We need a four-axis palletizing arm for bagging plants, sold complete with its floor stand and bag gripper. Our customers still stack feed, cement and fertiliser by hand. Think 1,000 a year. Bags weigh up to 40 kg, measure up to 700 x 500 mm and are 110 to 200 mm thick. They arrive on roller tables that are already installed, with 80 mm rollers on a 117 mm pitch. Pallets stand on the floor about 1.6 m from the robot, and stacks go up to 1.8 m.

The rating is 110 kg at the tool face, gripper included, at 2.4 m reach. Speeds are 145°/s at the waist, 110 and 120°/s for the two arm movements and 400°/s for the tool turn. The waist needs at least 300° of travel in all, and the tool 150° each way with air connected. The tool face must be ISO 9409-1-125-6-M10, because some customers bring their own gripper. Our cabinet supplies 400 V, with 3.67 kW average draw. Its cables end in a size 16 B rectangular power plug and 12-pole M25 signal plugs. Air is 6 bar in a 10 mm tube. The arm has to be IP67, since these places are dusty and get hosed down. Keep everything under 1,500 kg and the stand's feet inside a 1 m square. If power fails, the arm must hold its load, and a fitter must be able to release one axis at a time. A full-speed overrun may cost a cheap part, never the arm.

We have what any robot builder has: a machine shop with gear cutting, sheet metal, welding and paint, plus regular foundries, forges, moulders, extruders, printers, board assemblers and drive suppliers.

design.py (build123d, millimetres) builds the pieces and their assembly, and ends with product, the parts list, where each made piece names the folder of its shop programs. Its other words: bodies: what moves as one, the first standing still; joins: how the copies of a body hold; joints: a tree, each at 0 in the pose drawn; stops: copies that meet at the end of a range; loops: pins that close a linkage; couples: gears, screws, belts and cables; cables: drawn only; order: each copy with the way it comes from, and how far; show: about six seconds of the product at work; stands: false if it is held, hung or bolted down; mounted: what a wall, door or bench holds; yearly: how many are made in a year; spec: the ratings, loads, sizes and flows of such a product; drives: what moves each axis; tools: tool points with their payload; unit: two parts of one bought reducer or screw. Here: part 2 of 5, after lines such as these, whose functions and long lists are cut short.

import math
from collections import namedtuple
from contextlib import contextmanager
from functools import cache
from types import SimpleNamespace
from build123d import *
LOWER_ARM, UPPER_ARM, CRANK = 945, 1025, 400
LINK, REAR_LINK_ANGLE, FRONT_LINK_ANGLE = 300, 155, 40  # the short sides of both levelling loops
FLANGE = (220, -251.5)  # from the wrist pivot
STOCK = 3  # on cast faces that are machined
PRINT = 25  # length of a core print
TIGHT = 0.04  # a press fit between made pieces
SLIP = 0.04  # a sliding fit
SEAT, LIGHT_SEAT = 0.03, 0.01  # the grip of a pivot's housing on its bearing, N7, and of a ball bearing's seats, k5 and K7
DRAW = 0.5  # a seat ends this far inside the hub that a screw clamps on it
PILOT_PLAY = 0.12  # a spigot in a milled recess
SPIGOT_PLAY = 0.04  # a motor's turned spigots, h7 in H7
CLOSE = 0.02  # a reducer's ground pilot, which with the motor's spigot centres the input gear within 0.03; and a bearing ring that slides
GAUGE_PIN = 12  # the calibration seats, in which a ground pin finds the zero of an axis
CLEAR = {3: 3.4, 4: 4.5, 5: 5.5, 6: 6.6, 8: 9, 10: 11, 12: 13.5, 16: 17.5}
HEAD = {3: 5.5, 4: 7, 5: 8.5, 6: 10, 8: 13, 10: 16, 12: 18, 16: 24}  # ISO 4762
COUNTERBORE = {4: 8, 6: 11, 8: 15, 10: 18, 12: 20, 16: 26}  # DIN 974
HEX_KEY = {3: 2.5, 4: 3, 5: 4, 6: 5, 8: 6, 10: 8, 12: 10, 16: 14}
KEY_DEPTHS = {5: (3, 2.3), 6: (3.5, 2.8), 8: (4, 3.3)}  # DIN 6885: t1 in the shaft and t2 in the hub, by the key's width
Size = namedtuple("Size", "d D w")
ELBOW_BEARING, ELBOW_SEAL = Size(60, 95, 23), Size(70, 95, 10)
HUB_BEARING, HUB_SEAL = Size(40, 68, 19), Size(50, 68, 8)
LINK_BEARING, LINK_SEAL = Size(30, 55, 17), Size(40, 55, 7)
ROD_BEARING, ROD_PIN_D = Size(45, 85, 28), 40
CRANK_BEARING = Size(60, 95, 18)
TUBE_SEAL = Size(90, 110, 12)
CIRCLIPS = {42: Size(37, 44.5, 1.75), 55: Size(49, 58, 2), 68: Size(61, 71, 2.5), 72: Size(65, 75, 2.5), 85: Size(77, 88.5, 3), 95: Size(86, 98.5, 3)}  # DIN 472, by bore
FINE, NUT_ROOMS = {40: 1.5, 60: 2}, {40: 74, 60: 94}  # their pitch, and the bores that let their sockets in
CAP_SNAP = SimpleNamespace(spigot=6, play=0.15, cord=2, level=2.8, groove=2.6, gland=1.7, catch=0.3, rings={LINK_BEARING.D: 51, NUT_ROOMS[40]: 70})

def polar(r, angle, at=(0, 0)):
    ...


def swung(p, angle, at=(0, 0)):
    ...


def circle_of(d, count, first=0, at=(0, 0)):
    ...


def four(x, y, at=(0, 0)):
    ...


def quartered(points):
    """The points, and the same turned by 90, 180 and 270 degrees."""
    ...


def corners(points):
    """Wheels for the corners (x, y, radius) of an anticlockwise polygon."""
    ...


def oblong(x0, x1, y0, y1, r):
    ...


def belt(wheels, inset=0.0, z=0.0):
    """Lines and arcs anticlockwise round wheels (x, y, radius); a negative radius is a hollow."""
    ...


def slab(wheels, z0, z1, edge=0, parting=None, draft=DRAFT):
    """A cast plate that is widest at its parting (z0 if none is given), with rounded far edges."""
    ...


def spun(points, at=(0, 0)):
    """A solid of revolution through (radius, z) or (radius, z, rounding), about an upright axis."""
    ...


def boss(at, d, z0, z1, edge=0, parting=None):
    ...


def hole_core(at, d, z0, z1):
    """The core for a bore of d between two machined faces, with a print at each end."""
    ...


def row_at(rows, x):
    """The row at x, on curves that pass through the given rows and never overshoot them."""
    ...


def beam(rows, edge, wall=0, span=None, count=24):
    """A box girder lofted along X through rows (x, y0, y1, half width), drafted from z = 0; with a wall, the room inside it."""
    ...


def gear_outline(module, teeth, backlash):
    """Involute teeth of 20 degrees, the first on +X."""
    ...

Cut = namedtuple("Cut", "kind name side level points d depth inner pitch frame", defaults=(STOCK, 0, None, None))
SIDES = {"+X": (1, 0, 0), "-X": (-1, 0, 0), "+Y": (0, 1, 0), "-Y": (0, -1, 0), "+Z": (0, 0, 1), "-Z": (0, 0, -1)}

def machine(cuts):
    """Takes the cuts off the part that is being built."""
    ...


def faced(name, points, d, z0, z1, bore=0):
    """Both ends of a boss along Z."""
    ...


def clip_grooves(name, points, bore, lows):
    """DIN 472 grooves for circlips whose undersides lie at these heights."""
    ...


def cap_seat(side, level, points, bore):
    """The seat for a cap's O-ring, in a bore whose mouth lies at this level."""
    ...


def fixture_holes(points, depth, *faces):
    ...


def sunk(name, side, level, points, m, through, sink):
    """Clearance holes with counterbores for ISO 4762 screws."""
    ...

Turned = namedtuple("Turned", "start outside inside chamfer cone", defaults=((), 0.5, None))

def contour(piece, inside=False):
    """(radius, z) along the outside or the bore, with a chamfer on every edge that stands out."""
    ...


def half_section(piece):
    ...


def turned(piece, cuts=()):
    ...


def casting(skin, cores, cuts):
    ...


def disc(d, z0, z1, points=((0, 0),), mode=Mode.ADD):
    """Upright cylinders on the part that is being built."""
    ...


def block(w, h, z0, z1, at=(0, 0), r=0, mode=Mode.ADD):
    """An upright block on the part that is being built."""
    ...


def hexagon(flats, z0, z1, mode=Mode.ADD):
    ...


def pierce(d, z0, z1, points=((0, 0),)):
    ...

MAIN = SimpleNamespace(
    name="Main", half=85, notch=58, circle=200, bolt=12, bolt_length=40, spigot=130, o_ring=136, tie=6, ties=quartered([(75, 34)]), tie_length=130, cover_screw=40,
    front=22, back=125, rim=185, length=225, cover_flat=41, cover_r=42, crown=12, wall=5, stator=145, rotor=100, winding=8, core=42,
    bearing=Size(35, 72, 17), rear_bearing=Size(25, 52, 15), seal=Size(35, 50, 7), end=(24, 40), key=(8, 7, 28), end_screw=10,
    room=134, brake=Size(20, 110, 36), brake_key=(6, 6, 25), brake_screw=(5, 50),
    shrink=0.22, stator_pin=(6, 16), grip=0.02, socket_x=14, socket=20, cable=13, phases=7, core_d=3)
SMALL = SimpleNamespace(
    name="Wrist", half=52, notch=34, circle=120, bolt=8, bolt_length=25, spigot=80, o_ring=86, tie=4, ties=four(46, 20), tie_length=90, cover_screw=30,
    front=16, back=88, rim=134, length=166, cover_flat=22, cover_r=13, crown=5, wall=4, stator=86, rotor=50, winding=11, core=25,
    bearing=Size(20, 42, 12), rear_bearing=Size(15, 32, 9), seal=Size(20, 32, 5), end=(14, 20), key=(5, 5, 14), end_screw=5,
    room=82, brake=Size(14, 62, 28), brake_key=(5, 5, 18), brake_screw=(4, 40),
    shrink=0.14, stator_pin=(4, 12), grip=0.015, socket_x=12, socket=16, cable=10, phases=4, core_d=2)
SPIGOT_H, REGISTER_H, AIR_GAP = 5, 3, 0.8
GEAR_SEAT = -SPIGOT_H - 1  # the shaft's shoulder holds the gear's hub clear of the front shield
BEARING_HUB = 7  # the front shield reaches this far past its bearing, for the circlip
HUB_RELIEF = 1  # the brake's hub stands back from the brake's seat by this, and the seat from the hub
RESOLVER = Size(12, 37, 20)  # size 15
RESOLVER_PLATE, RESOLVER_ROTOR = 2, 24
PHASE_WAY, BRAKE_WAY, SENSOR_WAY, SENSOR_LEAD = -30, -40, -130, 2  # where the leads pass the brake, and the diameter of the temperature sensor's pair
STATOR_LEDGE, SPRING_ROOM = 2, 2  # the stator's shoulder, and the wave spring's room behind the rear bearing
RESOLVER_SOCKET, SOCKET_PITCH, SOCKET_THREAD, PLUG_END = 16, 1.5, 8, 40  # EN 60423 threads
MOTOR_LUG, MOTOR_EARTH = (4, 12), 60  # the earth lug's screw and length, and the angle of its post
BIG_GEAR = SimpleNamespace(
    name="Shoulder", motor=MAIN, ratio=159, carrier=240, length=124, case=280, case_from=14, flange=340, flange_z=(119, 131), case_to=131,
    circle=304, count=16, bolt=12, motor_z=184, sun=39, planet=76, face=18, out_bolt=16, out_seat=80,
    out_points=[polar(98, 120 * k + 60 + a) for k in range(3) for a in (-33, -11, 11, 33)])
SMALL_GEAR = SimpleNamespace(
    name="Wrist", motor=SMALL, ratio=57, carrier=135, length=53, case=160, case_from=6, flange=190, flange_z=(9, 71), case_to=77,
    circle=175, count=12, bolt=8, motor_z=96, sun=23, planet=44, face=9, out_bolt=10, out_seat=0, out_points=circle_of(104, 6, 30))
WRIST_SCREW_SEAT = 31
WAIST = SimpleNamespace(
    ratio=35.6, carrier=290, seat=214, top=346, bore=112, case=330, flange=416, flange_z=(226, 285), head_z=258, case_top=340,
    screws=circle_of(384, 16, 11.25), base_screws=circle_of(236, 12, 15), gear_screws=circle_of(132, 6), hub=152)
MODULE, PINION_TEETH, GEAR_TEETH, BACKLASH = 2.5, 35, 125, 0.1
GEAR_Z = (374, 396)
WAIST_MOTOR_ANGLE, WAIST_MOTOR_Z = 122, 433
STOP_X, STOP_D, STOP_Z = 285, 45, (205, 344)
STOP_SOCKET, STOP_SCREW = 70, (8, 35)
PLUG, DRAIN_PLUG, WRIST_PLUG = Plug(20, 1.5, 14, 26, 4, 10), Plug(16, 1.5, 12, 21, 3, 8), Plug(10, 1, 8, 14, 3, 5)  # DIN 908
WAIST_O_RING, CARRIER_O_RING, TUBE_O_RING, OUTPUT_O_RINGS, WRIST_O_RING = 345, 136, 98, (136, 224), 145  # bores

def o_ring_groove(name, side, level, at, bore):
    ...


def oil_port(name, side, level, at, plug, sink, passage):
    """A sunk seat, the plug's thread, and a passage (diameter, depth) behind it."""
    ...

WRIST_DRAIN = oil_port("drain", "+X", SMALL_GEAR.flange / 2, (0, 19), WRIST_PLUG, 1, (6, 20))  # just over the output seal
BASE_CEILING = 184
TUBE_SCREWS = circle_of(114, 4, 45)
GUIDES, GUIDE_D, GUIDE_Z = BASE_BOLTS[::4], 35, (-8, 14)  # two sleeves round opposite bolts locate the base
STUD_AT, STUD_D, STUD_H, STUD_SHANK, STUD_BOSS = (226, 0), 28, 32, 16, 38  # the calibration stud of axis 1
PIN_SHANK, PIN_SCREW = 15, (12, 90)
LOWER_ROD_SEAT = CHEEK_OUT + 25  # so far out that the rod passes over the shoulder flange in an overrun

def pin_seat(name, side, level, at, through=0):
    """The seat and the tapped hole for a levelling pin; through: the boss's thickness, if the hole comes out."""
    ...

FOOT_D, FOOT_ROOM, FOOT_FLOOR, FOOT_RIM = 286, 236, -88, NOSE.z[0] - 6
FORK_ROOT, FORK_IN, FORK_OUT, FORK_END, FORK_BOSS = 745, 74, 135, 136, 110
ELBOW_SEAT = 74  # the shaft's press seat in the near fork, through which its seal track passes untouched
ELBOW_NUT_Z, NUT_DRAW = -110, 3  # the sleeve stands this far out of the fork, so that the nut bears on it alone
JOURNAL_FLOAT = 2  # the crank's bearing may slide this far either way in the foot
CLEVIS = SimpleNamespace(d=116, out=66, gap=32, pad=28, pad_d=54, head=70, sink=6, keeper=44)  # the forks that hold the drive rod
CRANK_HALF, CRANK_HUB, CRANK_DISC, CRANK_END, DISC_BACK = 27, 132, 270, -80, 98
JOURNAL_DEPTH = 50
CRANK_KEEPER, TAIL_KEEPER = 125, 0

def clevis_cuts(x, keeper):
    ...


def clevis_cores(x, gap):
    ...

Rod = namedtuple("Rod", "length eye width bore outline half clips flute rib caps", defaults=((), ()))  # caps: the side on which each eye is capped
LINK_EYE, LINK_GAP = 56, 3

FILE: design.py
def straight_shank(length, neck, half, sweep=400):
    flare = math.sqrt((sweep + neck + 1) ** 2 - (sweep + half) ** 2)
    return [(0, 0, neck), (flare, -half - sweep, -sweep), (length - flare, -half - sweep, -sweep),
            (length, 0, neck), (length - flare, half + sweep, -sweep), (flare, half + sweep, -sweep)]


BOWED_SHANK = [(0, 0, 38), (250, -362, -400), (LOWER_ARM - 250, -362, -400), (LOWER_ARM, 0, 38), (LOWER_ARM - 215, -328, 400), (215, -328, 400)]
BOWED_RIB, RIB_H = [(0, 0, 7), (222, -349, -400), (LOWER_ARM - 222, -349, -400), (LOWER_ARM, 0, 7), (LOWER_ARM - 222, -349, 414), (222, -349, 414)], 5
DRIVE_ROD = Rod(LOWER_ARM, 110, 44, ROD_BEARING.D, straight_shank(LOWER_ARM, 48, 22), 19, (-ROD_BEARING.w / 2 - CIRCLIPS[ROD_BEARING.D].w, ROD_BEARING.w / 2), 11)
LOWER_ROD = Rod(LOWER_ARM, 94, LINK_EYE, LINK_BEARING.D, BOWED_SHANK, 18, (-1,), 0, BOWED_RIB, caps=("+Z", "+Z"))
UPPER_ROD = Rod(UPPER_ARM, 82, LINK_EYE, LINK_BEARING.D, straight_shank(UPPER_ARM, 34, 18), 17, (-1,), 8, caps=("-Z", "+Z"))


def rod_cuts(rod):
    eyes, half = [(0, 0), (rod.length, 0)], rod.width / 2
    return [*faced("eyes", eyes, rod.eye + 2, -half, half, rod.bore),
            Cut("line", "bearing seats", "+Z", half, eyes, rod.bore - SEAT, rod.width, rod.bore - 2 * STOCK),
            *clip_grooves("bearing", eyes, rod.bore, rod.clips),
            *[cap_seat(side, half * sum(SIDES[side]), [eye], rod.bore) for side, eye in zip(rod.caps, eyes)]]


ROD_CLAMP = Cut("tap", "hose clamp", "-Z", -UPPER_ROD.half, [(150, 0)], 6, 18)


def rod_fixture(rod):
    return fixture_holes([(rod.eye * 0.9, 0), (rod.length - rod.eye * 0.9, 0)], 2 * rod.half, ("+Z", rod.half))


def rod_skin(rod):
    half = rod.width / 2 + STOCK
    with BuildPart() as part:
        add(slab(rod.outline, -rod.half, rod.half, 6, 0))
        add([boss((x, 0), rod.eye, -half, half, 5, 0) for x in (0, rod.length)])
        if rod.rib:
            add(slab(rod.rib, 0, rod.half + RIB_H, 4))
        if rod.flute:
            flute = [(rod.eye * 0.8, 0, rod.flute), (rod.length - rod.eye * 0.8, 0, rod.flute)]
            add([slab(flute, way * (rod.half + 1), way * (rod.half - 5), 3, draft=15) for way in (1, -1)], mode=Mode.SUBTRACT)
    return part.part


def rod_cores(rod):
    return [hole_core((x, 0), rod.bore, -rod.width / 2, rod.width / 2) for x in (0, rod.length)]


def make_drive_rod():
    return casting(rod_skin(DRIVE_ROD), rod_cores(DRIVE_ROD), rod_fixture(DRIVE_ROD) + rod_cuts(DRIVE_ROD))


def make_lower_levelling_rod():
    return casting(rod_skin(LOWER_ROD), rod_cores(LOWER_ROD), rod_cuts(LOWER_ROD))


def make_upper_levelling_rod():
    return casting(rod_skin(UPPER_ROD), rod_cores(UPPER_ROD), rod_fixture(UPPER_ROD) + rod_cuts(UPPER_ROD) + [ROD_CLAMP])


# ---------------------------------------------------------------- upper arm
UPPER_ROWS = [(-CRANK, -54, 54, 61), (-280, -22, 80, 63), (-130, -3, 152, 65), (-20, -4, 185, 65), (95, -3, 180, 65), (215, 23, 166, 65),
              (460, 9, 143, 62), (690, -21, 112, 58), (850, -39, 84, 55), (UPPER_ARM, -50, 50, 51)]
UPPER_WALL, UPPER_ROOM = 9, (-238, 955)
ELBOW_HUB, ELBOW_HALF, TIP_HUB, TIP_HALF = 130, 70, 106, 55
UPPER_SLOTS = [[(62, 118, 21), (184, 96, 21)], [(596, 58, 22), (674, 42, 22)], [(846, 25, 20), (924, 8, 17)], [(-195, 36, 13), (-120, 52, 22)]]
UPPER_CABLE_HOLES = [(-150, -78), (78, 160)]
# The clamps of the wrist motor's cables hang inside the near wall: middle, angle, and z of their screws' seats
UPPER_CLAMPS = [((257, 98), -6, 66), ((730, 44), -7, 59)]
ARM_CLAMP = SimpleNamespace(size=(24, 58, 25), screws=[(0, -21), (0, 21)], lane=7, level=10, thread=8, wall=15)
UPPER_ARM_HOLES = [cut for at, angle, z in UPPER_CLAMPS for points in [[swung(p, angle, at) for p in ARM_CLAMP.screws]] for cut in (
    Cut("drill", "clamp screws", "+Z", z, points, CLEAR[8], ARM_CLAMP.wall + 1), Cut("tap", "dress pack holes", "-Z", -65, points, 12, 22, 25))]
TIP_HOLE_AT = (964, 36)
TIP_HOLE = Cut("tap", "bracket hole", "+Z", row_at(UPPER_ROWS, TIP_HOLE_AT[0])[3], [TIP_HOLE_AT], 6, 12)
ELBOW_CUP, TIP_CUP = 36, 27  # the backs of the bearing cups, from the middle
UPPER_ARM_CUTS = [
    *faced("elbow hub", [(0, 0)], ELBOW_HUB + 2, -ELBOW_HALF, ELBOW_HALF, ELBOW_BEARING.D),
    *faced("tip", [(UPPER_ARM, 0)], TIP_HUB + 2, -TIP_HALF, TIP_HALF, HUB_BEARING.D),
    Cut("line", "elbow bearings", "+Z", ELBOW_HALF, [(0, 0)], ELBOW_BEARING.D - SEAT, 2 * ELBOW_HALF, ELBOW_BEARING.D - 2 * STOCK),
    Cut("line", "wrist bearings", "+Z", TIP_HALF, [(UPPER_ARM, 0)], HUB_BEARING.D - SEAT, 2 * TIP_HALF, HUB_BEARING.D - 2 * STOCK),
    *clip_grooves("elbow", [(0, 0)], ELBOW_BEARING.D, (-ELBOW_CUP, ELBOW_CUP - CIRCLIPS[95].w)),
    *clip_grooves("wrist", [(UPPER_ARM, 0)], HUB_BEARING.D, (-TIP_CUP, TIP_CUP - CIRCLIPS[68].w)),
    *clevis_cuts(-CRANK, TAIL_KEEPER),
]


@cache
def upper_arm_skin():
    with BuildPart() as arm:
        add(beam(UPPER_ROWS, 14, count=30))
        add(boss((0, 0), ELBOW_HUB, -ELBOW_HALF - STOCK, ELBOW_HALF + STOCK, 0, 0))
        add(boss((UPPER_ARM, 0), TIP_HUB, -TIP_HALF - STOCK, TIP_HALF + STOCK, 0, 0))
        add(boss((-CRANK, 0), CLEVIS.d, -CLEVIS.out - STOCK, CLEVIS.out + STOCK, 5, 0))
        add([boss(swung(p, angle, at), 19, z - 5, z) for at, angle, z in UPPER_CLAMPS for p in ARM_CLAMP.screws])
    return arm.part


@cache
def upper_arm_cores():
    with BuildPart() as room:
        add(beam(UPPER_ROWS, 7, UPPER_WALL, UPPER_ROOM, 30))
        pierce(ELBOW_HUB - 4, -ELBOW_HALF, ELBOW_HALF)
        w, h = (size / 2 + 2 for size in ARM_CLAMP.size[:2])
        add([Pos(*at) * Rot(0, 0, angle) * slab(oblong(-w, w, -h, h, 5), z, z - ARM_CLAMP.wall) for at, angle, z in UPPER_CLAMPS], mode=Mode.SUBTRACT)
        add([slab(slot, -90, 90, 0, 0, 1) for slot in UPPER_SLOTS])
        add([slab(oblong(*span, -45, 45, 20), -40, 40, 16, 0) for span in UPPER_CABLE_HOLES])
    gap = [(-CRANK - 90, -90, 10), (-212, -90, 10), (-325, 110, 10), (-CRANK - 90, 110, 10)]
    return [room.part, *clevis_cores(-CRANK, gap), hole_core((0, 0), ELBOW_BEARING.D, -ELBOW_HALF, ELBOW_HALF),
            hole_core((UPPER_ARM, 0), HUB_BEARING.D, -TIP_HALF, TIP_HALF)]


def make_upper_arm():
    return casting(upper_arm_skin(), upper_arm_cores(), UPPER_ARM_CUTS + UPPER_ARM_HOLES + [TIP_HOLE])


# ---------------------------------------------------------------- triangle
REAR_PIN, FRONT_PIN = polar(LINK, REAR_LINK_ANGLE), polar(LINK, FRONT_LINK_ANGLE)
TRIANGLE_HUB, TRIANGLE_Z, TRIANGLE_PLATE, TRIANGLE_PARTING = 104, (141, 235), (198, 229), 212
TRIANGLE_IN = 195  # the face that carries the upper levelling rod
TRIANGLE_CUPS = (171, 190)
TRIANGLE_OUTLINE = [(0, 4, 34), (FRONT_PIN[0], FRONT_PIN[1] - 2, 27), (REAR_PIN[0], REAR_PIN[1], 28)]
TRIANGLE_WINDOW = corners([(4, 8, 68), (200, 175, 14), (-236, 120, 9)])
TRIANGLE_FLUTE = [(-215, 142, 7), (175, 192, 7)]
TRIANGLE_FIXTURE = fixture_holes([at[:2] for at in TRIANGLE_FLUTE] + [polar(72, REAR_LINK_ANGLE)], 34, ("-Z", TRIANGLE_PLATE[0]))
TRIANGLE_CUTS = [
    *faced("hub", [(0, 0)], TRIANGLE_HUB + 2, *TRIANGLE_Z, HUB_BEARING.D),
    Cut("bore", "lock nut room", "+Z", TRIANGLE_Z[1], [(0, 0)], NUT_ROOMS[40], TRIANGLE_Z[1] - TRIANGLE_CUPS[1] - HUB_BEARING.w, HUB_BEARING.D - 2 * STOCK),
    Cut("line", "hub bearings", "+Z", TRIANGLE_Z[1], [(0, 0)], HUB_BEARING.D - SEAT, TRIANGLE_Z[1] - TRIANGLE_Z[0], HUB_BEARING.D - 2 * STOCK),
    *clip_grooves("hub", [(0, 0)], HUB_BEARING.D, (TRIANGLE_CUPS[0], TRIANGLE_CUPS[1] - CIRCLIPS[68].w)),
    cap_seat("+Z", TRIANGLE_Z[1], [(0, 0)], NUT_ROOMS[40]),
    Cut("face", "rear boss", "+Z", LOWER_ROD_SEAT, [REAR_PIN], 86),
    *pin_seat("rear", "+Z", LOWER_ROD_SEAT, REAR_PIN),
    Cut("face", "front boss", "-Z", TRIANGLE_IN, [FRONT_PIN], 78),
    *pin_seat("front", "-Z", TRIANGLE_IN, FRONT_PIN, 42),
    Cut("recess", "front boss dimple", "+Z", TRIANGLE_IN + 42, [FRONT_PIN], 34, 5),
]


@cache
def triangle_skin():
    with BuildPart() as link:
        add(slab(TRIANGLE_OUTLINE, *TRIANGLE_PLATE, 6, TRIANGLE_PARTING))
        add(slab(TRIANGLE_WINDOW, TRIANGLE_PLATE[0] - 1, TRIANGLE_PLATE[1] + 1, 0, TRIANGLE_PARTING, -2), mode=Mode.SUBTRACT)
        fillet(link.edges(Select.NEW), 5)
        add(boss((0, 0), TRIANGLE_HUB, TRIANGLE_Z[0] - STOCK, TRIANGLE_Z[1] + STOCK, 4, TRIANGLE_PARTING))
        add(boss(REAR_PIN, 84, TRIANGLE_IN - 2, LOWER_ROD_SEAT + STOCK, 4, TRIANGLE_PARTING))
        add(boss(REAR_PIN, LINK_BEARING.d - 4, LOWER_ROD_SEAT + STOCK + 1, LOWER_ROD_SEAT - PIN_SHANK + 1, 2), mode=Mode.SUBTRACT)
        add(boss(FRONT_PIN, 76, TRIANGLE_IN - STOCK, TRIANGLE_IN + 42, 5, TRIANGLE_PARTING))
        add(slab(TRIANGLE_FLUTE, TRIANGLE_PLATE[1] + 1, TRIANGLE_PLATE[1] - 5, 3, draft=15), mode=Mode.SUBTRACT)
    return link.part


def triangle_cores():
    return [hole_core((0, 0), HUB_BEARING.D, *TRIANGLE_Z)]


def make_triangle():
    return casting(triangle_skin(), triangle_cores(), TRIANGLE_FIXTURE + TRIANGLE_CUTS)


# ---------------------------------------------------------------- wrist housing
DISC_D, DISC_T, DISC_PILOT = 160, 34.5, 4
WRIST_OUTPUT = FLANGE[1] + DISC_T - DISC_PILOT
WRIST_FACE, WRIST_SEAT = WRIST_OUTPUT + SMALL_GEAR.flange_z[1], WRIST_OUTPUT + SMALL_GEAR.motor_z
WRIST_PILOT = SMALL_GEAR.case_to - SMALL_GEAR.flange_z[1] + 0.1
WRIST_CHEEK, WRIST_LUG, WRIST_LUG_D, WRIST_DRUM = (70, 102), (58, 122), 100, 212
WRIST_HORN_Z = TRIANGLE_IN - LINK_EYE - 2 * LINK_GAP
WRIST_KEEL = [(0, 0, 46), (128, -112, 28), (278, -126, 14)]
WRIST_NEAR = WRIST_KEEL + [(420, -5, -165), (*FRONT_PIN, 34), (98, 72, -74)]
WRIST_FAR = WRIST_KEEL + [(240, -90, 25)]
MAST_Z, MAST_RISE, MAST_D = 88, 7, 12
MAST_SEAT = FRONT_PIN[0] + 38
HOSE_LUG = (FRONT_PIN[0] + 40, FRONT_PIN[1] - 34)  # its clamp stays clear of the upper arm when that hangs back
WRIST_BEAD, WRIST_BEAD_Z = [(0, 4, 14), (100, 66, 78), (*FRONT_PIN, 14), (100, 66, -50)], 118
WRIST_PIP = (259, -108)
WRIST_NUT_Z = -100
WRIST_FILLER = oil_port("filler", "+X", FLANGE[0] + WRIST_DRUM / 2, (WRIST_SEAT - 10, 0), WRIST_PLUG, 1, (7, 67))  # it also sets the level
WRIST_GAUGE_PIN = 6  # at zero a gauge with two pins enters the housing and the tool disc
WRIST_CLAMPS = [Cut("tap", "cable clamp", "-Z", -WRIST_CHEEK[1], [(125, -52)], 6, 17),
                Cut("tap", "hose clamp", "-Z", WRIST_CHEEK[0] - 2, [HOSE_LUG], 6, 17)]
WRIST_HOLES = [*WRIST_FILLER[1:], *WRIST_CLAMPS, Cut("ream", "calibration seat", "-Z", -WRIST_DRUM / 2, [(FLANGE[0], WRIST_FACE + 8)], WRIST_GAUGE_PIN, 10)]
WRIST_ON_SIDE = fixture_holes([(66, -40), (118, -84)], 34, ("+Z", WRIST_CHEEK[1]), ("-Z", -WRIST_CHEEK[1])) + fixture_holes([(222, 110)], 34, ("+Z", WRIST_CHEEK[1]))
WRIST_UPRIGHT = fixture_holes(four(20, 42, (78, 0)), 64, ("-Y", -138))
WRIST_CUTS = [
    *faced("lugs", [(0, 0)], WRIST_LUG_D + 2, -WRIST_LUG[1], WRIST_LUG[1], HUB_BEARING.D),
    Cut("line", "wrist shaft", "-Z", -WRIST_LUG[1], [(0, 0)], HUB_BEARING.D, 2 * WRIST_LUG[1], HUB_BEARING.D - 2 * STOCK),
    Cut("bore", "lock nut room", "-Z", -WRIST_LUG[1], [(0, 0)], NUT_ROOMS[40], WRIST_LUG[1] + WRIST_NUT_Z + 1, HUB_BEARING.D - 2 * STOCK),
    cap_seat("-Z", -WRIST_LUG[1], [(0, 0)], NUT_ROOMS[40]),
    Cut("face", "horn", "+Z", WRIST_HORN_Z, [FRONT_PIN], 82),
    *pin_seat("horn", "+Z", WRIST_HORN_Z, FRONT_PIN),
    Cut("face", "reducer face", "-Y", WRIST_FACE, [(FLANGE[0], 0)], WRIST_DRUM + 2, STOCK, 70),
    Cut("recess", "reducer pilot", "-Y", WRIST_FACE, [(FLANGE[0], 0)], SMALL_GEAR.case, WRIST_PILOT, 70),
    o_ring_groove("reducer", "-Y", WRIST_FACE + WRIST_PILOT, (FLANGE[0], 0), WRIST_O_RING),
    Cut("tap", "reducer screws", "-Y", WRIST_FACE, circle_of(SMALL_GEAR.circle, SMALL_GEAR.count, 15, (FLANGE[0], 0)), SMALL_GEAR.bolt, 18),
    Cut("flat", "motor seat", "+Y", WRIST_SEAT, [(FLANGE[0], 0)], (2 * SMALL.half + 6, 2 * SMALL.half + 6), STOCK, 10),
    Cut("line", "motor pilot", "-Y", WRIST_FACE + WRIST_PILOT, [(FLANGE[0], 0)], SMALL.spigot, WRIST_SEAT - WRIST_FACE - WRIST_PILOT, SMALL.spigot - 2 * STOCK),
    o_ring_groove("motor", "+Y", WRIST_SEAT, (FLANGE[0], 0), SMALL.o_ring),
    Cut("tap", "motor screws", "+Y", WRIST_SEAT, circle_of(SMALL.circle, 4, 45, (FLANGE[0], 0)), SMALL.bolt, 11.5, 13.5),
    WRIST_FILLER[0],
    Cut("face", "mast nut seat", "+X", MAST_SEAT, [(FRONT_PIN[1], MAST_Z)], 28),
    Cut("tap", "mast", "+X", MAST_SEAT, [(FRONT_PIN[1], MAST_Z)], MAST_D, 21),
]
UPRIGHT = Plane((FLANGE[0], 0, 0), (1, 0, 0), (0, 1, 0))  # about axis 4, in the wrist's side view


@cache
def wrist_housing_skin():
    r, floor = WRIST_DRUM / 2, WRIST_SEAT - 2
    with BuildPart() as wrist:
        add(UPRIGHT * spun([(0, WRIST_FACE - STOCK), (r, WRIST_FACE - STOCK), (r, -100, 8), (80, -100, 4), (78, floor, 2), (0, floor)]))
        add(UPRIGHT * slab(oblong(-SMALL.half, SMALL.half, -SMALL.half, SMALL.half, 10), floor - 1, WRIST_SEAT + STOCK))
        for outline, way in ((WRIST_NEAR, 1), (WRIST_FAR, -1)):
            add(slab(outline, way * WRIST_CHEEK[0], way * WRIST_CHEEK[1], 7, way * (WRIST_CHEEK[0] + 10)))
            add(boss((0, 0), WRIST_LUG_D, way * WRIST_LUG[0], way * (WRIST_LUG[1] + STOCK), 4, way * (WRIST_CHEEK[0] + 10)))
        add(boss(FRONT_PIN, 80, WRIST_CHEEK[0] - 2, WRIST_HORN_Z + STOCK, 4, WRIST_CHEEK[0] + 10))
        add(boss(HOSE_LUG, 32, WRIST_CHEEK[0] - 2, WRIST_CHEEK[1] - 6, 2, WRIST_CHEEK[0] + 10))
        add(slab(WRIST_BEAD, WRIST_CHEEK[0], WRIST_BEAD_Z, 6, WRIST_CHEEK[0] + 10))
        add(boss(WRIST_PIP, 16, WRIST_CHEEK[1] - 8, WRIST_CHEEK[1] + 6, 3))
        extrude(Face(belt([(48, -86, 7), (122, -128, 7)])), WRIST_CHEEK[0] + 8, both=True)
    return wrist.part


def wrist_housing_cores():
    return [hole_core((0, 0), HUB_BEARING.D, -WRIST_LUG[1], WRIST_LUG[1]), UPRIGHT * hole_core((0, 0), SMALL.spigot, WRIST_FACE, WRIST_SEAT)]


def make_wrist_housing():
    return casting(wrist_housing_skin(), wrist_housing_cores(), WRIST_ON_SIDE + WRIST_UPRIGHT + WRIST_CUTS + WRIST_HOLES)


# ---------------------------------------------------------------- shafts, pins and caps
ELBOW_CONE, TIP_CONE = ELBOW_CUP + ELBOW_BEARING.w, TIP_CUP + HUB_BEARING.w
TRIANGLE_CONES = (TRIANGLE_CUPS[0] - HUB_BEARING.w, TRIANGLE_CUPS[1] + HUB_BEARING.w)
ELBOW_END, TRIANGLE_END, WRIST_END = -124, 221, -112
ELBOW_SHAFT = Turned(ELBOW_END, [(ELBOW_BEARING.d, ELBOW_CONE), (ELBOW_SEAL.d, FORK_IN), (ELBOW_SEAT + 1.5 * TIGHT, FORK_OUT), (84, FORK_OUT + 4),
                                 (HUB_SEAL.d, TRIANGLE_CONES[0]), (HUB_BEARING.d, TRIANGLE_END)], chamfer=1)
ELBOW_THREADS = [(60, FINE[60], ELBOW_END, ELBOW_NUT_Z + 5), (40, FINE[40], TRIANGLE_END, TRIANGLE_CONES[1] - 4)]
ELBOW_SLEEVE = Turned(ELBOW_NUT_Z, [(ELBOW_SEAL.d - SLIP, -ELBOW_CONE)], [(ELBOW_BEARING.d + SLIP, -ELBOW_CONE)])
WRIST_SHAFT = Turned(WRIST_END, [(HUB_BEARING.d, TIP_CONE), (HUB_SEAL.d, TIP_HALF + 2), (HUB_BEARING.D + 2 * TIGHT, WRIST_LUG[1]),
                                 (90, WRIST_LUG[1] + 6)], chamfer=1)
WRIST_THREADS = [(40, FINE[40], WRIST_END, WRIST_NUT_Z + 4)]
WRIST_SLEEVE = Turned(WRIST_NUT_Z, [(HUB_BEARING.D - SLIP, -TIP_HALF - 2), (HUB_SEAL.d, -TIP_CONE)], [(HUB_BEARING.d + SLIP, -TIP_CONE)])
PIN_COLLAR = LINK_GAP + LINK_EYE / 2 - 1 - LINK_BEARING.w
PIN_END = PIN_COLLAR + 2 * LINK_BEARING.w + 2
LEVELLING_PIN = Turned(-PIN_SHANK, [(LINK_BEARING.d + TIGHT, 0), (LINK_SEAL.d, PIN_COLLAR), (LINK_BEARING.d, PIN_END - DRAW)], [(CLEAR[12], PIN_END - DRAW)])
ROD_PIN = Turned(-CLEVIS.out, [(ROD_PIN_D, CLEVIS.pad + 2), (ROD_PIN_D + TIGHT, CLEVIS.out - CLEVIS.sink), (CLEVIS.head, CLEVIS.out)], [(21, CLEVIS.out)], 0.8)
RING_END = CLEVIS.pad - 0.05  # the thrust rings are pressed into the rod's bearings, and go into the forks with them
# Their flanges keep the rod square through a washer on each face of its eyes: it can roll 0.3 degrees, and the bearings' seals allow 0.5
SIDE_WASHER, SIDE_PLAY = Size(CLEVIS.pad_d + 0.5, 98, 1.5), 0.25
RING_FACE, RING_FLANGE = DRIVE_ROD.width / 2 + SIDE_PLAY + SIDE_WASHER.w, 2.8
THRUST_RING = Turned(1, [(ROD_BEARING.d + SEAT, ROD_BEARING.w / 2), (CLEVIS.pad_d, RING_FACE), (SIDE_WASHER.D, RING_FACE + RING_FLANGE), (CLEVIS.pad_d, RING_END)],
                     [(ROD_PIN_D + 2 * SLIP, RING_END)])
JOURNAL_END = FOOT_FLOOR - JOURNAL_FLOAT - CRANK_BEARING.w
CRANK_JOURNAL = Turned(JOURNAL_END, [(CRANK_BEARING.d + LIGHT_SEAT, FOOT_FLOOR - JOURNAL_FLOAT), (69, CRANK_END), (CRANK_BEARING.d + TIGHT, CRANK_END + JOURNAL_DEPTH)], chamfer=1)
STOP_PIN = Turned(STOP_Z[0], [(STOP_D - SLIP, STOP_Z[1] + STOP_SOCKET)], chamfer=2, cone=(4, 45))
STOP_PIN_CUTS = [Cut("tap", "holding screw", "+Z", STOP_Z[1] + STOP_SOCKET, [(0, 0)], STOP_SCREW[0], 20)]
GUIDE_SLEEVE = Turned(GUIDE_Z[0], [(GUIDE_D + TIGHT, GUIDE_Z[1])], [(26, GUIDE_Z[1])], 1)
CALIBRATION_STUD = Turned(-STUD_SHANK, [(GAUGE_PIN + SEAT, 0), (STUD_D, STUD_H)], chamfer=1)
TUBE_TOP, TUBE_BORE, TUBE_FLANGE = 446, 80, 6
CABLE_TUBE = Turned(BASE_CEILING - TUBE_FLANGE, [(128, BASE_CEILING), (TUBE_SEAL.d - 0.1, TUBE_TOP)], [(TUBE_BORE, TUBE_TOP)], 1.5)
CABLE_TUBE_JIG = [Cut("drill", "flange screws", "-Z", CABLE_TUBE.start, TUBE_SCREWS, CLEAR[6], TUBE_FLANGE + 1)]
# A collar in each end of the tube keeps the harness off the metal; the upper one roofs the seal's gap.
TUBE_COLLAR = Turned(-16, [(TUBE_BORE + 2 * TIGHT, 0), (102, 5)], [(TUBE_BORE - 8, 5)], 1.5)
CAP_SPIGOT = 5
ELBOW_CAP = Turned(-CAP_SPIGOT, [(NUT_ROOMS[60] + 1.5 * TIGHT, 0), (104, 5)], chamfer=1)
LINK_CAP, HUB_CAP = (Turned(-CAP_SNAP.spigot, [(bore - CAP_SNAP.play, 0), (d, t)], chamfer=1) for bore, d, t in ((LINK_BEARING.D, 74, 8), (NUT_ROOMS[40], 92, 5)))
LINK_CAP_CUTS = [Cut("recess", "room for the screw's head", "-Z", -CAP_SNAP.spigot, [(0, 0)], 25, CAP_SNAP.spigot + 6),
                 Cut("recess", "dimple", "+Z", LINK_CAP.outside[-1][1], [(0, 0)], 12, 0.8)]

TOOL_SCREWS, TOOL_DOWEL, TOOL_PILOT = circle_of(125, 6, 45), polar(62.5, 15), 80  # ISO 9409-1-125-6-M10: the dowel lies midway between two screws
TOOL_DISC = Turned(0, [(DISC_D, DISC_T)], [(TOOL_PILOT, 8), (50, DISC_T - DISC_PILOT), (SMALL_GEAR.carrier, DISC_T)], 0.8)
TOOL_DISC_CUTS = [*sunk("reducer screws", "-Z", 0, SMALL_GEAR.out_points, 10, DISC_T - DISC_PILOT + 1, 12),
                  Cut("tap", "tool screws", "-Z", 0, TOOL_SCREWS, 10, 18), Cut("ream", "dowel", "-Z", 0, [TOOL_DOWEL], 10, 12),
                  Cut("ream", "calibration seat", "+Y", DISC_D / 2, [(0, 22)], WRIST_GAUGE_PIN, 10)]


def make_elbow_shaft():
    return turned(ELBOW_SHAFT)


def make_elbow_sleeve():
    return turned(ELBOW_SLEEVE)


def make_wrist_shaft():
    return turned(WRIST_SHAFT)


def make_wrist_sleeve():
    return turned(WRIST_SLEEVE)


def make_levelling_pin():
    return turned(LEVELLING_PIN)


def make_rod_pin():
    return turned(ROD_PIN)


def make_thrust_ring():
    return turned(THRUST_RING)


def make_side_washer():
    return make_washer(*SIDE_WASHER)


def make_crank_journal():
    return turned(CRANK_JOURNAL)


def make_stop_pin():
    return turned(STOP_PIN, STOP_PIN_CUTS)


def make_guide_sleeve():
    return turned(GUIDE_SLEEVE)


def make_calibration_stud():
    return turned(CALIBRATION_STUD)


def make_tube_collar():
    return turned(TUBE_COLLAR)


def make_cable_tube():
    return turned(CABLE_TUBE, CABLE_TUBE_JIG)


def cap_groove(bore):
    """The O-ring's groove in the cap of this bore: its diameter, the z of its flank toward the rim, and its width."""
    c = CAP_SNAP
    return bore + 2 * (c.catch - c.gland), c.groove / 2 - c.level, c.groove


def snap_cap(piece, bore, cuts=()):
    d, z, width = cap_groove(bore)
    with BuildPart() as cap:
        revolve(half_section(piece), Axis.Z)
        add(spun([(d / 2, z - width), (bore / 2, z - width), (bore / 2, z), (d / 2, z)]), mode=Mode.SUBTRACT)
        machine(cuts)
    return cap.part


def make_link_cap():
    return snap_cap(LINK_CAP, LINK_BEARING.D, LINK_CAP_CUTS)


def make_hub_cap():
    return snap_cap(HUB_CAP, NUT_ROOMS[40])


def make_elbow_cap():
    return turned(ELBOW_CAP)


def make_tool_disc():
    return turned(TOOL_DISC, TOOL_DISC_CUTS)


# ---------------------------------------------------------------- waist spur stage
def shaft_tip(m):
    return GEAR_SEAT - m.end[1]


def keyway_depth(m):
    """From the axis to the floor of the hub's keyway, DIN 6885."""
    return m.end[0] / 2 + KEY_DEPTHS[m.key[0]][1]


PINION = Turned(GEAR_Z[0] - WAIST_MOTOR_Z, [(MODULE * (PINION_TEETH + 2), GEAR_Z[1] + 1 - WAIST_MOTOR_Z), (44, GEAR_SEAT)],
                [(32, shaft_tip(MAIN)), (MAIN.end[0] + SLIP, GEAR_SEAT)])
CENTRE_GEAR = Turned(GEAR_Z[0], [(MODULE * (GEAR_TEETH + 2), GEAR_Z[1])], [(WAIST.bore, GEAR_Z[1])])
CENTRE_GEAR_CUTS = sunk("hub screws", "+Z", GEAR_Z[1], WAIST.gear_screws, 8, GEAR_Z[1] - GEAR_Z[0] + 1, 9)


def make_waist_pinion():
    with BuildPart() as pinion:
        extrude(Pos(0, 0, PINION.start) * gear_outline(MODULE, PINION_TEETH, BACKLASH), PINION.outside[0][1] - PINION.start, dir=(0, 0, 1))
        hub = PINION._replace(outside=PINION.outside[1:])
        pierce(hub.outside[0][0] - 4, PINION.start, 0)
        revolve(half_section(hub), Axis.Z)
        block(keyway_depth(MAIN), MAIN.key[0], PINION.start, 0, (keyway_depth(MAIN) / 2, 0), mode=Mode.SUBTRACT)
    return pinion.part


def make_centre_gear():
    with BuildPart() as gear:
        extrude(Pos(0, 0, GEAR_Z[0]) * gear_outline(MODULE, GEAR_TEETH, BACKLASH), GEAR_Z[1] - GEAR_Z[0], dir=(0, 0, 1))
        pierce(WAIST.hub - 4, *GEAR_Z)
        revolve(half_section(CENTRE_GEAR._replace(outside=[(WAIST.hub, GEAR_Z[1])])), Axis.Z)
        machine(CENTRE_GEAR_CUTS)
    return gear.part


# ---------------------------------------------------------------- motors
def notched(m):
    """The housing's outline: a square with room for the flange screws at its corners."""
    return corners(quartered([(m.half, -m.notch, 8), (m.half, m.notch, 8), (m.notch, m.notch, 7)]))


def lead_hole(m, way=PHASE_WAY):
    return polar((m.brake.D + m.room) / 4 - 0.5, way)


def brake_hub(m):
    return m.brake.d + 14


def resolver_pilot(m):
    """The resolver's flange is centred in a bore of this size, turned in three ribs of the rear shield."""
    return m.brake.D + 2


def bearing_hub(m):
    """The front shield's hub, which lies inside the winding's head."""
    return round(1.25 * m.bearing.D)


def brake_screws(m):
    return circle_of(m.brake.D - 12, 3)


def socket_z(m):
    return m.rim + 14


def motor_sockets(m):
    """Name, x and thread of the sockets for power and for the resolver."""
    return (f"{m.name} power", m.socket_x, m.socket), ("Resolver", -m.socket_x, RESOLVER_SOCKET)


def earth_post(m):
    return polar(m.room / 2 - 5, MOTOR_EARTH)


def motor_lug(m):
    return Pos(*earth_post(m), m.rim) * Rot(0, 0, MOTOR_EARTH + 150)


def cover_o_ring(m):
    return WRIST_O_RING if m is MAIN else m.o_ring


def front_shield_cuts(m):
    at, top, seat = [(0, 0)], m.front + BEARING_HUB, m.front - m.bearing.w
    return [Cut("face", "spigot end", "-Z", -SPIGOT_H, at, m.spigot + 8),
            Cut("spigot", "flange face", "-Z", 0, at, 2.8 * m.half, SPIGOT_H, m.spigot - SPIGOT_PLAY),
            *sunk("tie screws", "-Z", 0, m.ties, m.tie, m.front + 4, m.tie + 3),
            Cut("face", "hub end", "+Z", top, at, m.stator + 8),
            Cut("spigot", "register end", "+Z", m.front + REGISTER_H, at, m.stator + 8, BEARING_HUB - REGISTER_H, bearing_hub(m)),
            Cut("spigot", "housing face", "+Z", m.front, at, 2.8 * m.half, REGISTER_H, m.stator - 2 * STATOR_LEDGE - SPIGOT_PLAY),
            Cut("drill", "flange screws", "+Z", m.front, circle_of(m.circle, 4, 45), CLEAR[m.bolt], m.front + 1),
            Cut("bore", "bearing seat", "+Z", top, at, m.bearing.D - m.grip, top - seat, m.bearing.d),
            Cut("line", "seal seat", "+Z", seat, at, m.seal.D, seat + SPIGOT_H, m.bearing.d),
            *clip_grooves("bearing", at, m.bearing.D, [m.front])]


def front_shield_skin(m):
    with BuildPart() as shield:
        add(slab(oblong(-m.half, m.half, -m.half, m.half, m.half / 6), -2, m.front + 2))
        add([boss((0, 0), m.spigot + 4, 0, -SPIGOT_H - 2), boss((0, 0), m.stator + 4, m.front, m.front + BEARING_HUB + 2)])
        add(boss((0, 0), m.bearing.D - 4, m.front + BEARING_HUB + 3, m.front - m.bearing.w + 2), mode=Mode.SUBTRACT)
        add(boss((0, 0), m.bearing.d + 3, m.front, -SPIGOT_H - 3), mode=Mode.SUBTRACT)
    return shield.part


def housing_section(m, bore):
    """The extrusion, with its channels for the tie screws."""
    return Face(belt(notched(m)), [Wire.make_circle(bore / 2), *[Pos(*at) * Wire.make_circle(CLEAR[m.tie] / 2) for at in m.ties]])


def housing_bore(m):
    return Turned(m.front, [(3 * m.half, m.back)], [(m.stator - 2 * STATOR_LEDGE, stack(m)[0]), (m.stator - m.shrink, m.back)])


def housing_cuts(m):
    """A pin through the wall keeps the stator from turning or sliding, however hot the housing gets."""
    return [Cut("ream", "stator pin", "-Y", -m.half, [(0, sum(stack(m)) / 2)], *m.stator_pin)]


def motor_housing(m):
    with BuildPart() as housing:
        extrude(Pos(0, 0, m.front) * housing_section(m, m.rotor), m.back - m.front, dir=(0, 0, 1))
        add(spun([(0, m.front), *contour(housing_bore(m), True), (0, m.back)]), mode=Mode.SUBTRACT)
        machine(housing_cuts(m))
    return housing.part


def brake_z(m):
    return m.back + m.rear_bearing.w + SPRING_ROOM + 3


def rear_shield_cuts(m):
    at, floor = [(0, 0)], brake_z(m) - m.back + REGISTER_H
    return [Cut("face", "rim", "+Z", m.rim, at, 2.5 * m.half, STOCK, m.brake.D - 4),
            Cut("bore", "resolver pilot", "+Z", m.rim, at, resolver_pilot(m), m.rim - brake_z(m) - STOCK, m.brake.D - 4),
            Cut("face", "brake seat", "+Z", brake_z(m), at, resolver_pilot(m) - 0.4, STOCK, m.rear_bearing.d),
            *[Cut("bore", "hub relief", "+Z", brake_z(m), at, brake_hub(m) + 3, HUB_RELIEF, m.rear_bearing.d)] * (m is SMALL),
            o_ring_groove("cover", "+Z", m.rim, (0, 0), cover_o_ring(m)),
            Cut("tap", "brake screws", "+Z", brake_z(m), brake_screws(m), m.brake_screw[0], floor + 3, floor + 5),
            Cut("drill", "stator leads", "+Z", brake_z(m), [lead_hole(m)], m.phases + 1.5, floor + 3),
            Cut("drill", "sensor leads", "+Z", brake_z(m), [lead_hole(m, SENSOR_WAY)], SENSOR_LEAD + 2, floor + 3),
            Cut("tap", "cover screws", "+Z", m.rim, m.ties, m.tie, 3 * m.tie),
            Cut("tap", "earth screw", "+Z", m.rim, [earth_post(m)], MOTOR_LUG[0], 11),
            Cut("face", "register end", "-Z", m.back - REGISTER_H, at, m.stator + 8),
            Cut("spigot", "housing face", "-Z", m.back, at, 2.5 * m.half, REGISTER_H, m.stator - m.shrink - SPIGOT_PLAY),
            Cut("tap", "tie screws", "-Z", m.back, m.ties, m.tie, 3 * m.tie),
            Cut("bore", "bearing seat", "-Z", m.back - REGISTER_H, at, m.rear_bearing.D + CLOSE, m.rear_bearing.w + REGISTER_H + SPRING_ROOM, m.rear_bearing.D - 9)]


def rear_shield_skin(m):
    with BuildPart() as shield:
        add(slab(notched(m), m.back - 2, m.rim + 2, draft=1))
        add(boss((0, 0), m.stator + 4, m.back, m.back - REGISTER_H - 2))
        add(boss((0, 0), m.room, m.rim + 3, brake_z(m) - 1, 2), mode=Mode.SUBTRACT)
        add(boss((0, 0), m.brake.D, brake_z(m) - 2, brake_z(m) + 2))
        with PolarLocations(0, 3, MOTOR_EARTH):
            add(slab(oblong(m.brake.D / 2 - 1.5, m.room / 2 + 4, -8, 8, 3), brake_z(m) - 1.5, m.rim + 1.5))
    return shield.part


def rear_shield_cores(m):
    return [hole_core((0, 0), m.rear_bearing.D, m.back - REGISTER_H, brake_z(m))]


def cover_seat(m):
    return m.rim + m.cover_screw - 2.25 * m.tie


def cover_cuts(m):
    wall = m.half - m.room / 2
    return [Cut("face", "rim", "-Z", m.rim, [(0, 0)], 2.4 * m.half, STOCK, m.room - 6),
            *sunk("cover screws", "+Z", m.length, m.ties, m.tie, m.length - m.rim + 1, m.length - cover_seat(m)),
            *[cut for _, x, d in motor_sockets(m) for cut in (
                Cut("recess", "socket seat", "-Y", -m.half - 1, [(x, socket_z(m))], d + 5, 2),
                Cut("tap", "socket", "-Y", 1 - m.half, [(x, socket_z(m))], d, wall + 8, wall + 11, SOCKET_PITCH))]]


def cover_skin(m):
    return slab(corners(quartered([(m.half + 1, way * m.cover_flat, m.cover_r) for way in (-1, 1)])), m.rim - 2, m.length, m.crown)


def cover_cores(m):
    return [boss((0, 0), m.room, m.rim - PRINT, m.length - m.wall, 4, m.rim - 2)]


def stack(m):
    """Where the laminations begin and end."""
    return m.front + REGISTER_H + m.winding + 1, m.back - REGISTER_H - m.winding - 1


def resolver_z(m):
    return brake_z(m) + m.brake.w


def motor_shaft(m):
    return Turned(shaft_tip(m), [(m.end[0], GEAR_SEAT), (m.bearing.d + LIGHT_SEAT, m.front), (m.core + 3, stack(m)[0]), (m.core + TIGHT, m.back - 4),
                                 (m.rear_bearing.d + 5, m.back), (m.rear_bearing.d + LIGHT_SEAT, m.back + m.rear_bearing.w - DRAW),
                                 (m.brake.d - SLIP, resolver_z(m) - DRAW), (RESOLVER.d - CLOSE, resolver_z(m) + RESOLVER.w - DRAW)])


def keyseats(m):
    """For the pinion's key and for the brake's."""
    return [Cut("slot", "keyseat", "+X", d / 2, [(0, z)], width, KEY_DEPTHS[width][0], length) for d, z, (width, _, length) in (
        (m.end[0], GEAR_SEAT - m.end[1] / 2, m.key), (m.brake.d, brake_z(m) + m.brake.w / 2 - 2, m.brake_key))]


def motor_shaft_cuts(m):
    return [Cut("tap", "pinion screw", "-Z", shaft_tip(m), [(0, 0)], m.end_screw, 2.4 * m.end_screw),
            Cut("tap", "resolver screw", "+Z", motor_shaft(m).outside[-1][1], [(0, 0)], 5, 12), *keyseats(m)]


def make_main_front_shield():
    return casting(front_shield_skin(MAIN), [], front_shield_cuts(MAIN))


def make_main_motor_housing():
    return motor_housing(MAIN)


def make_main_rear_shield():
    return casting(rear_shield_skin(MAIN), rear_shield_cores(MAIN), rear_shield_cuts(MAIN))


def make_main_motor_cover():
    return casting(cover_skin(MAIN), cover_cores(MAIN), cover_cuts(MAIN))


def make_main_motor_shaft():
    return turned(motor_shaft(MAIN), motor_shaft_cuts(MAIN))


def make_wrist_front_shield():
    return casting(front_shield_skin(SMALL), [], front_shield_cuts(SMALL))


def make_wrist_motor_housing():
    return motor_housing(SMALL)


def make_wrist_rear_shield():
    return casting(rear_shield_skin(SMALL), rear_shield_cores(SMALL), rear_shield_cuts(SMALL))


def make_wrist_motor_cover():
    return casting(cover_skin(SMALL), cover_cores(SMALL), cover_cuts(SMALL))


def make_wrist_motor_shaft():
    return turned(motor_shaft(SMALL), motor_shaft_cuts(SMALL))


def make_stator(m):
    z0, z1 = stack(m)
    bore, outer = m.rotor / 2 + AIR_GAP, m.stator / 2
    with BuildPart() as stator:
        add(spun([(bore, z0), (outer, z0), (outer, z1), (bore, z1)]))
        add(spun([(bore + 3, z0 - m.winding, 4), (outer - 3, z0 - m.winding, 4), (outer - 3, z1 + m.winding, 4), (bore + 3, z1 + m.winding, 4)]))
        with Locations((0, 0, (z0 + z1) / 2)), PolarLocations(bore, 12):
            Box(4, 3, z1 - z0, mode=Mode.SUBTRACT)
        machine([cut._replace(d=cut.d + SLIP, depth=cut.depth + 0.5) for cut in housing_cuts(m)])
    return stator.part


def make_rotor(m):
    z0, z1 = stack(m)
    with BuildPart() as rotor:
        disc(m.rotor, z0, z1)
        pierce(m.core, z0, z1)
        with Locations((0, 0, (z0 + z1) / 2)), PolarLocations(m.rotor / 2, 10):  # between the magnets
            Box(6, 2, z1 - z0, mode=Mode.SUBTRACT)
    return rotor.part


def make_brake(m):
    z = brake_z(m)
    with BuildPart() as brake:
        disc(m.brake.D, z, z + m.brake.w)
        pierce(brake_hub(m) + 2, z, z + m.brake.w)
        pierce(m.brake.D - 20, z + 4, z + 10)
        pierce(CLEAR[m.brake_screw[0]], z, z + m.brake.w, brake_screws(m))
    return brake.part


def make_brake_disc(m):
    z, top, keyway = brake_z(m), resolver_z(m), m.brake.d / 2 + KEY_DEPTHS[m.brake_key[0]][1]
    with BuildPart() as lining:
        disc(m.rear_bearing.d + 5, m.back + m.rear_bearing.w, z + HUB_RELIEF)
        disc(brake_hub(m), z + HUB_RELIEF, top - 2)
        disc(RESOLVER_ROTOR, z + HUB_RELIEF, top)
        disc(m.brake.D - 22, z + 4.2, z + 9.8)
        pierce(m.brake.d, m.back, top)
        block(keyway, m.brake_key[0], m.back, top, (keyway / 2, 0), mode=Mode.SUBTRACT)
    return lining.part


def make_resolver(m):
    z = resolver_z(m)
    with BuildPart() as resolver:
        disc(resolver_pilot(m) - CLOSE, z, z + RESOLVER_PLATE)
        disc(RESOLVER.D, z, z + RESOLVER.w + RESOLVER_PLATE)
        pierce(RESOLVER_ROTOR + 1, z, z + RESOLVER.w + RESOLVER_PLATE)
        pierce(CLEAR[m.brake_screw[0]], z, z + RESOLVER_PLATE, brake_screws(m))
    return resolver.part


def make_resolver_rotor():
    return turned(Turned(0, [(RESOLVER_ROTOR, RESOLVER.w)], [(RESOLVER.d, RESOLVER.w)], 0.3))


def make_key(m, brake=False):
    """DIN 6885 A."""
    seat, (width, height, length) = keyseats(m)[brake], m.brake_key if brake else m.key
    with BuildPart() as key:
        with BuildSketch(Plane.YZ.offset(seat.level - seat.depth)), Locations(*seat.points):
            SlotOverall(length, width, rotation=90)
        extrude(amount=height)
    return key.part


# ---------------------------------------------------------------- shoulder flange
FLANGE_D, FLANGE_BOSS, FLANGE_Z, FLANGE_ROOM = 345, 252, (BIG_GEAR.flange_z[1], 154, BIG_GEAR.motor_z), (232, 152)
FLANGE_SCREWS = circle_of(BIG_GEAR.circle, BIG_GEAR.count, 11.25)  # class 12.9 at 60 kN on iron seats: friction holds 17 kN m
FLANGE_PLUGS = circle_of(212, 2, -73)
FLANGE_O_RING, FLANGE_SINK = 265, 13
SHOULDER_FLANGE_CUTS = [
    Cut("face", "reducer face", "-Z", FLANGE_Z[0], [(0, 0)], FLANGE_D + 2, STOCK, FLANGE_ROOM[0] - 4),
    o_ring_groove("reducer", "-Z", FLANGE_Z[0], (0, 0), FLANGE_O_RING),
    Cut("recess", "reducer pilot", "-Z", FLANGE_Z[0], [(0, 0)], BIG_GEAR.carrier + 10, 5, FLANGE_ROOM[0] - 2),
    Cut("line", "motor pilot", "-Z", FLANGE_ROOM[1], [(0, 0)], MAIN.spigot, FLANGE_Z[2] - FLANGE_ROOM[1], MAIN.spigot - 2 * STOCK - 4),
    Cut("face", "motor seat", "+Z", FLANGE_Z[2], [(0, 0)], FLANGE_BOSS + 2, STOCK, 120),
    o_ring_groove("motor", "+Z", FLANGE_Z[2], (0, 0), MAIN.o_ring),
    Cut("tap", "motor screws", "+Z", FLANGE_Z[2], circle_of(MAIN.circle, 4, 45), MAIN.bolt, 21),
    Cut("tap", "oil plugs", "+Z", FLANGE_Z[2], FLANGE_PLUGS, PLUG.d, 38, 41, PLUG.pitch),
    *sunk("reducer screws", "+Z", FLANGE_Z[1], FLANGE_SCREWS, BIG_GEAR.bolt, FLANGE_Z[1] - FLANGE_Z[0] + 1, FLANGE_SINK),
]


def shoulder_flange_skin():
    low, top = FLANGE_Z[0] - STOCK, FLANGE_Z[2] + STOCK
    return spun([(0, low), (FLANGE_D / 2, low), (FLANGE_D / 2 - 1, FLANGE_Z[1], 5), (FLANGE_BOSS / 2 + 1, FLANGE_Z[1], 4), (FLANGE_BOSS / 2, top, 5), (0, top)])


def shoulder_flange_cores():
    low, top, room, bore = FLANGE_Z[0] - STOCK, FLANGE_Z[2] + STOCK, FLANGE_ROOM[0] / 2, MAIN.spigot / 2 - STOCK
    return [spun([(0, low - PRINT), (room - 2, low - PRINT), (room, low), (room - 1, FLANGE_ROOM[1], 4), (bore, FLANGE_ROOM[1], 3), (bore - 2, top + PRINT), (0, top + PRINT)])]


def make_shoulder_flange():
    return casting(shoulder_flange_skin(), shoulder_flange_cores(), SHOULDER_FLANGE_CUTS)


# ---------------------------------------------------------------- bought reducers
RUN = 0.05  # between the rings of a bearing


def main_bearings(r, z0, z1, play=0):
    """The two angular-contact races on a carrier of radius r."""
    return [(r + play, z0 - play), (r + 9 + play, z0 - play), (r + 9 + play, z0 + 5), (r + play, z0 + 14),
            (r + play, z1 - 14), (r + 9 + play, z1 - 5), (r + 9 + play, z1 + play), (r + play, z1 + play)]


def make_reducer_case(g):
    r, outer = (g.carrier - PILOT_PLAY) / 2, (g.case - (PILOT_PLAY if g is BIG_GEAR else CLOSE)) / 2
    holes = circle_of(g.circle, g.count, 180 / g.count)
    with BuildPart() as case:
        disc(2 * outer, g.case_from, g.case_to)
        disc(g.flange, *g.flange_z)
        if g is BIG_GEAR:
            disc(g.carrier + 10 - CLOSE, g.case_to, g.case_to + 4)
        else:
            add(spun([(g.flange / 2 - 3, 46), (g.flange, 46), (g.flange, 52), (g.flange / 2 - 3, 52)]), mode=Mode.SUBTRACT)
            pierce(HEAD[g.bolt] + 4, 0, WRIST_SCREW_SEAT, holes)
            machine(WRIST_DRAIN)
        add(spun([(0, 0), (r + RUN, 0), *main_bearings(r, g.case_from + 8, g.length - 6, RUN), (r + RUN, g.motor_z), (0, g.motor_z)]), mode=Mode.SUBTRACT)
        pierce(CLEAR[g.bolt], *g.flange_z, holes)
    return case.part


def make_reducer_carrier(g):
    r, planets = (g.carrier - PILOT_PLAY) / 2, circle_of(g.sun + g.planet + 0.4, 3)
    with BuildPart() as carrier:
        add(spun([(0, 0), (r - 1, 0), (r, 1), *main_bearings(r, g.case_from + 8, g.length - 6), (r, g.length), (0, g.length)]))
        pierce(g.sun, g.length - 20, g.length)
        disc(g.planet / 3, g.length, g.length + 2, planets)
        disc(g.planet, g.length + 2, g.length + 2 + g.face, planets)
        if g.out_seat:
            pierce(CLEAR[g.out_bolt], 0, g.out_seat, g.out_points)
            pierce(COUNTERBORE[g.out_bolt], g.out_seat, g.length, g.out_points)
        else:
            pierce(g.out_bolt, 0, 20, g.out_points)
    return carrier.part


def input_nose(g):
    """The free end of the input gear, from the motor's flange face."""
    return g.length + 2 - g.motor_z


def make_input_gear(g):
    m, nose = g.motor, input_nose(g)
    with BuildPart() as gear:
        disc(g.sun, nose, GEAR_SEAT)
        disc(g.sun + 5, nose + g.face + 2, GEAR_SEAT)
        pierce(m.end[0] + SLIP, shaft_tip(m) - 1, 0)
        pierce(CLEAR[m.end_screw], nose, 0)
        block(keyway_depth(m), m.key[0], shaft_tip(m) - 1, 0, (keyway_depth(m) / 2, 0), mode=Mode.SUBTRACT)
    return gear.part


WAIST_RACES = (WAIST.flange_z[0] + 10, WAIST.case_top - 6)
WAIST_INPUT_RACES = (290, 340)


def make_waist_case():
    r = (WAIST.carrier - PILOT_PLAY) / 2
    with BuildPart() as case:
        disc(WAIST.flange, *WAIST.flange_z)
        disc(WAIST.case - PILOT_PLAY, WAIST.flange_z[1], WAIST.flange_z[1] + 15)
        disc(WAIST.case - 8, WAIST.flange_z[1], WAIST.case_top)
        add(spun([(0, 0), (r + RUN, 0), *main_bearings(r, *WAIST_RACES, RUN), (r + RUN, WAIST.top), (0, WAIST.top)]), mode=Mode.SUBTRACT)
        pierce(CLEAR[16], *WAIST.flange_z, WAIST.screws)
        with BuildSketch(Plane.XY.offset(WAIST.flange_z[0])), PolarLocations(WAIST.flange / 2, len(WAIST.screws), 11.25):
            SlotOverall(62, 32)
        extrude(amount=WAIST.head_z - WAIST.flange_z[0], mode=Mode.SUBTRACT)
    return case.part


def make_waist_carrier():
    r, bore = (WAIST.carrier - PILOT_PLAY) / 2, WAIST.bore / 2
    with BuildPart() as carrier:
        add(spun([(bore + RUN, WAIST.seat), (r - 1, WAIST.seat), (r, WAIST.seat + 1), *main_bearings(r, *WAIST_RACES), (r, WAIST.top),
                  (bore + RUN, WAIST.top), *main_bearings(bore, *WAIST_INPUT_RACES, RUN)[::-1]]))
        pierce(16, WAIST.seat, WAIST.seat + 30, WAIST.base_screws)
    return carrier.part


def make_waist_input():
    r, bore, pilot = WAIST.bore / 2, TUBE_SEAL.d / 2 + 2, (WAIST.bore - CLOSE) / 2
    with BuildPart() as sleeve:
        add(spun([(bore, 280), (r, 280), *main_bearings(r, *WAIST_INPUT_RACES), (r, GEAR_Z[0] - 20), (WAIST.hub / 2, GEAR_Z[0] - 20),
                  (WAIST.hub / 2, GEAR_Z[0]), (pilot, GEAR_Z[0]), (pilot, GEAR_Z[0] + 8), (bore, GEAR_Z[0] + 8)]))
        pierce(8, GEAR_Z[0] - 16, GEAR_Z[0], WAIST.gear_screws)
    return sleeve.part


# ---------------------------------------------------------------- standard parts
def make_screw(m, length):
    """ISO 4762."""
    with BuildPart() as screw:
        add(spun([(0, -length), (m / 2 - 0.5, -length), (m / 2, 0.5 - length), (m / 2, 0), (HEAD[m] / 2, 0), (HEAD[m] / 2, 0.9 * m), (HEAD[m] / 2 - m / 10, m), (0, m)]))
        hexagon(HEX_KEY[m], 0.45 * m, m, Mode.SUBTRACT)
    return screw.part


def make_button_screw(m, length):
    """ISO 7380."""
    head = {5: 9.5, 8: 14}[m] / 2
    with BuildPart() as screw:
        add(spun([(0, -length), (m / 2, -length), (m / 2, 0), (head, 0), (head, 0.1 * m), (0.8 * head, 0.35 * m), (0.5 * head, 0.55 * m), (0, 0.55 * m)]))
        hexagon(round(0.6 * m), 0.2 * m, m, Mode.SUBTRACT)
    return screw.part


def make_set_screw(m, length):
    """ISO 4026."""
    with BuildPart() as screw:
        add(spun([(0, -length), (m / 2 - 1, -length), (m / 2, 1 - length), (m / 2, 0), (0, 0)]))
        hexagon(m / 2, -m / 3, 0, Mode.SUBTRACT)
    return screw.part


def make_base_bolt():
    """ISO 4017 M24x70."""
    with BuildPart() as bolt:
        disc(24, -70, 0)
        hexagon(36, 0, 15)
    return bolt.part


def make_washer(d, D, w):
    with BuildPart() as washer:
        disc(D, 0, w)
        pierce(d, 0, w)
    return washer.part


def make_nut(m, flats, height):
    with BuildPart() as nut:
        hexagon(flats, 0, height)
        pierce(m, 0, height)
    return nut.part


def make_dowel(d, length):
    return turned(Turned(0, [(d, length)]))


def make_lock_nut(size):
    with BuildPart() as nut:
        revolve(half_section(Turned(0, [(size.D - 8, 2), (size.D, size.w)], [(size.d, size.w)])), Axis.Z)
        with PolarLocations(size.D / 2, 4):
            Box(5, 6, 3 * size.w, mode=Mode.SUBTRACT)
    return nut.part


def make_circlip(bore):
    clip = CIRCLIPS[bore]
    with BuildPart() as ring:
        disc(clip.D - 0.1, 0, clip.w)
        pierce(clip.d, 0, clip.w)
        block(clip.D / 2, clip.D / 6, 0, clip.w, (clip.D / 2, 0), mode=Mode.SUBTRACT)
    return ring.part


def raceway(size, z):
    """The radius of a taper roller bearing's cup at z from its back."""
    return size.d / 2 + 0.3 * (size.D - size.d) + z * math.tan(math.radians(14))


def make_cup(size):
    with BuildPart() as cup:
        add(spun([(raceway(size, 0), 0), (size.D / 2, 0), (size.D / 2, 0.77 * size.w), (raceway(size, 0.77 * size.w), 0.77 * size.w)]))
    return cup.part


def make_cone(size):
    """The inner ring with its rollers."""
    back, top = size.d / 2 + 0.22 * (size.D - size.d), 0.85 * size.w
    with BuildPart() as cone:
        add(spun([(size.d / 2, 1), (raceway(size, 1) - 0.02, 1), (raceway(size, top) - 0.02, top), (back, top), (back, size.w), (size.d / 2, size.w)]))
    return cone.part


def track(size, play):
    r, w = (size.d + size.D) / 4 + play, size.w
    return [(r - 2, 0), (r - 2, 0.25 * w - play), (r + 3, 0.35 * w - play), (r + 3, 0.65 * w + play), (r - 2, 0.75 * w + play), (r - 2, w)]


def make_inner_ring(size):
    with BuildPart() as ring:
        add(spun([(size.d / 2, 0), *track(size, 0), (size.d / 2, size.w)]))
    return ring.part
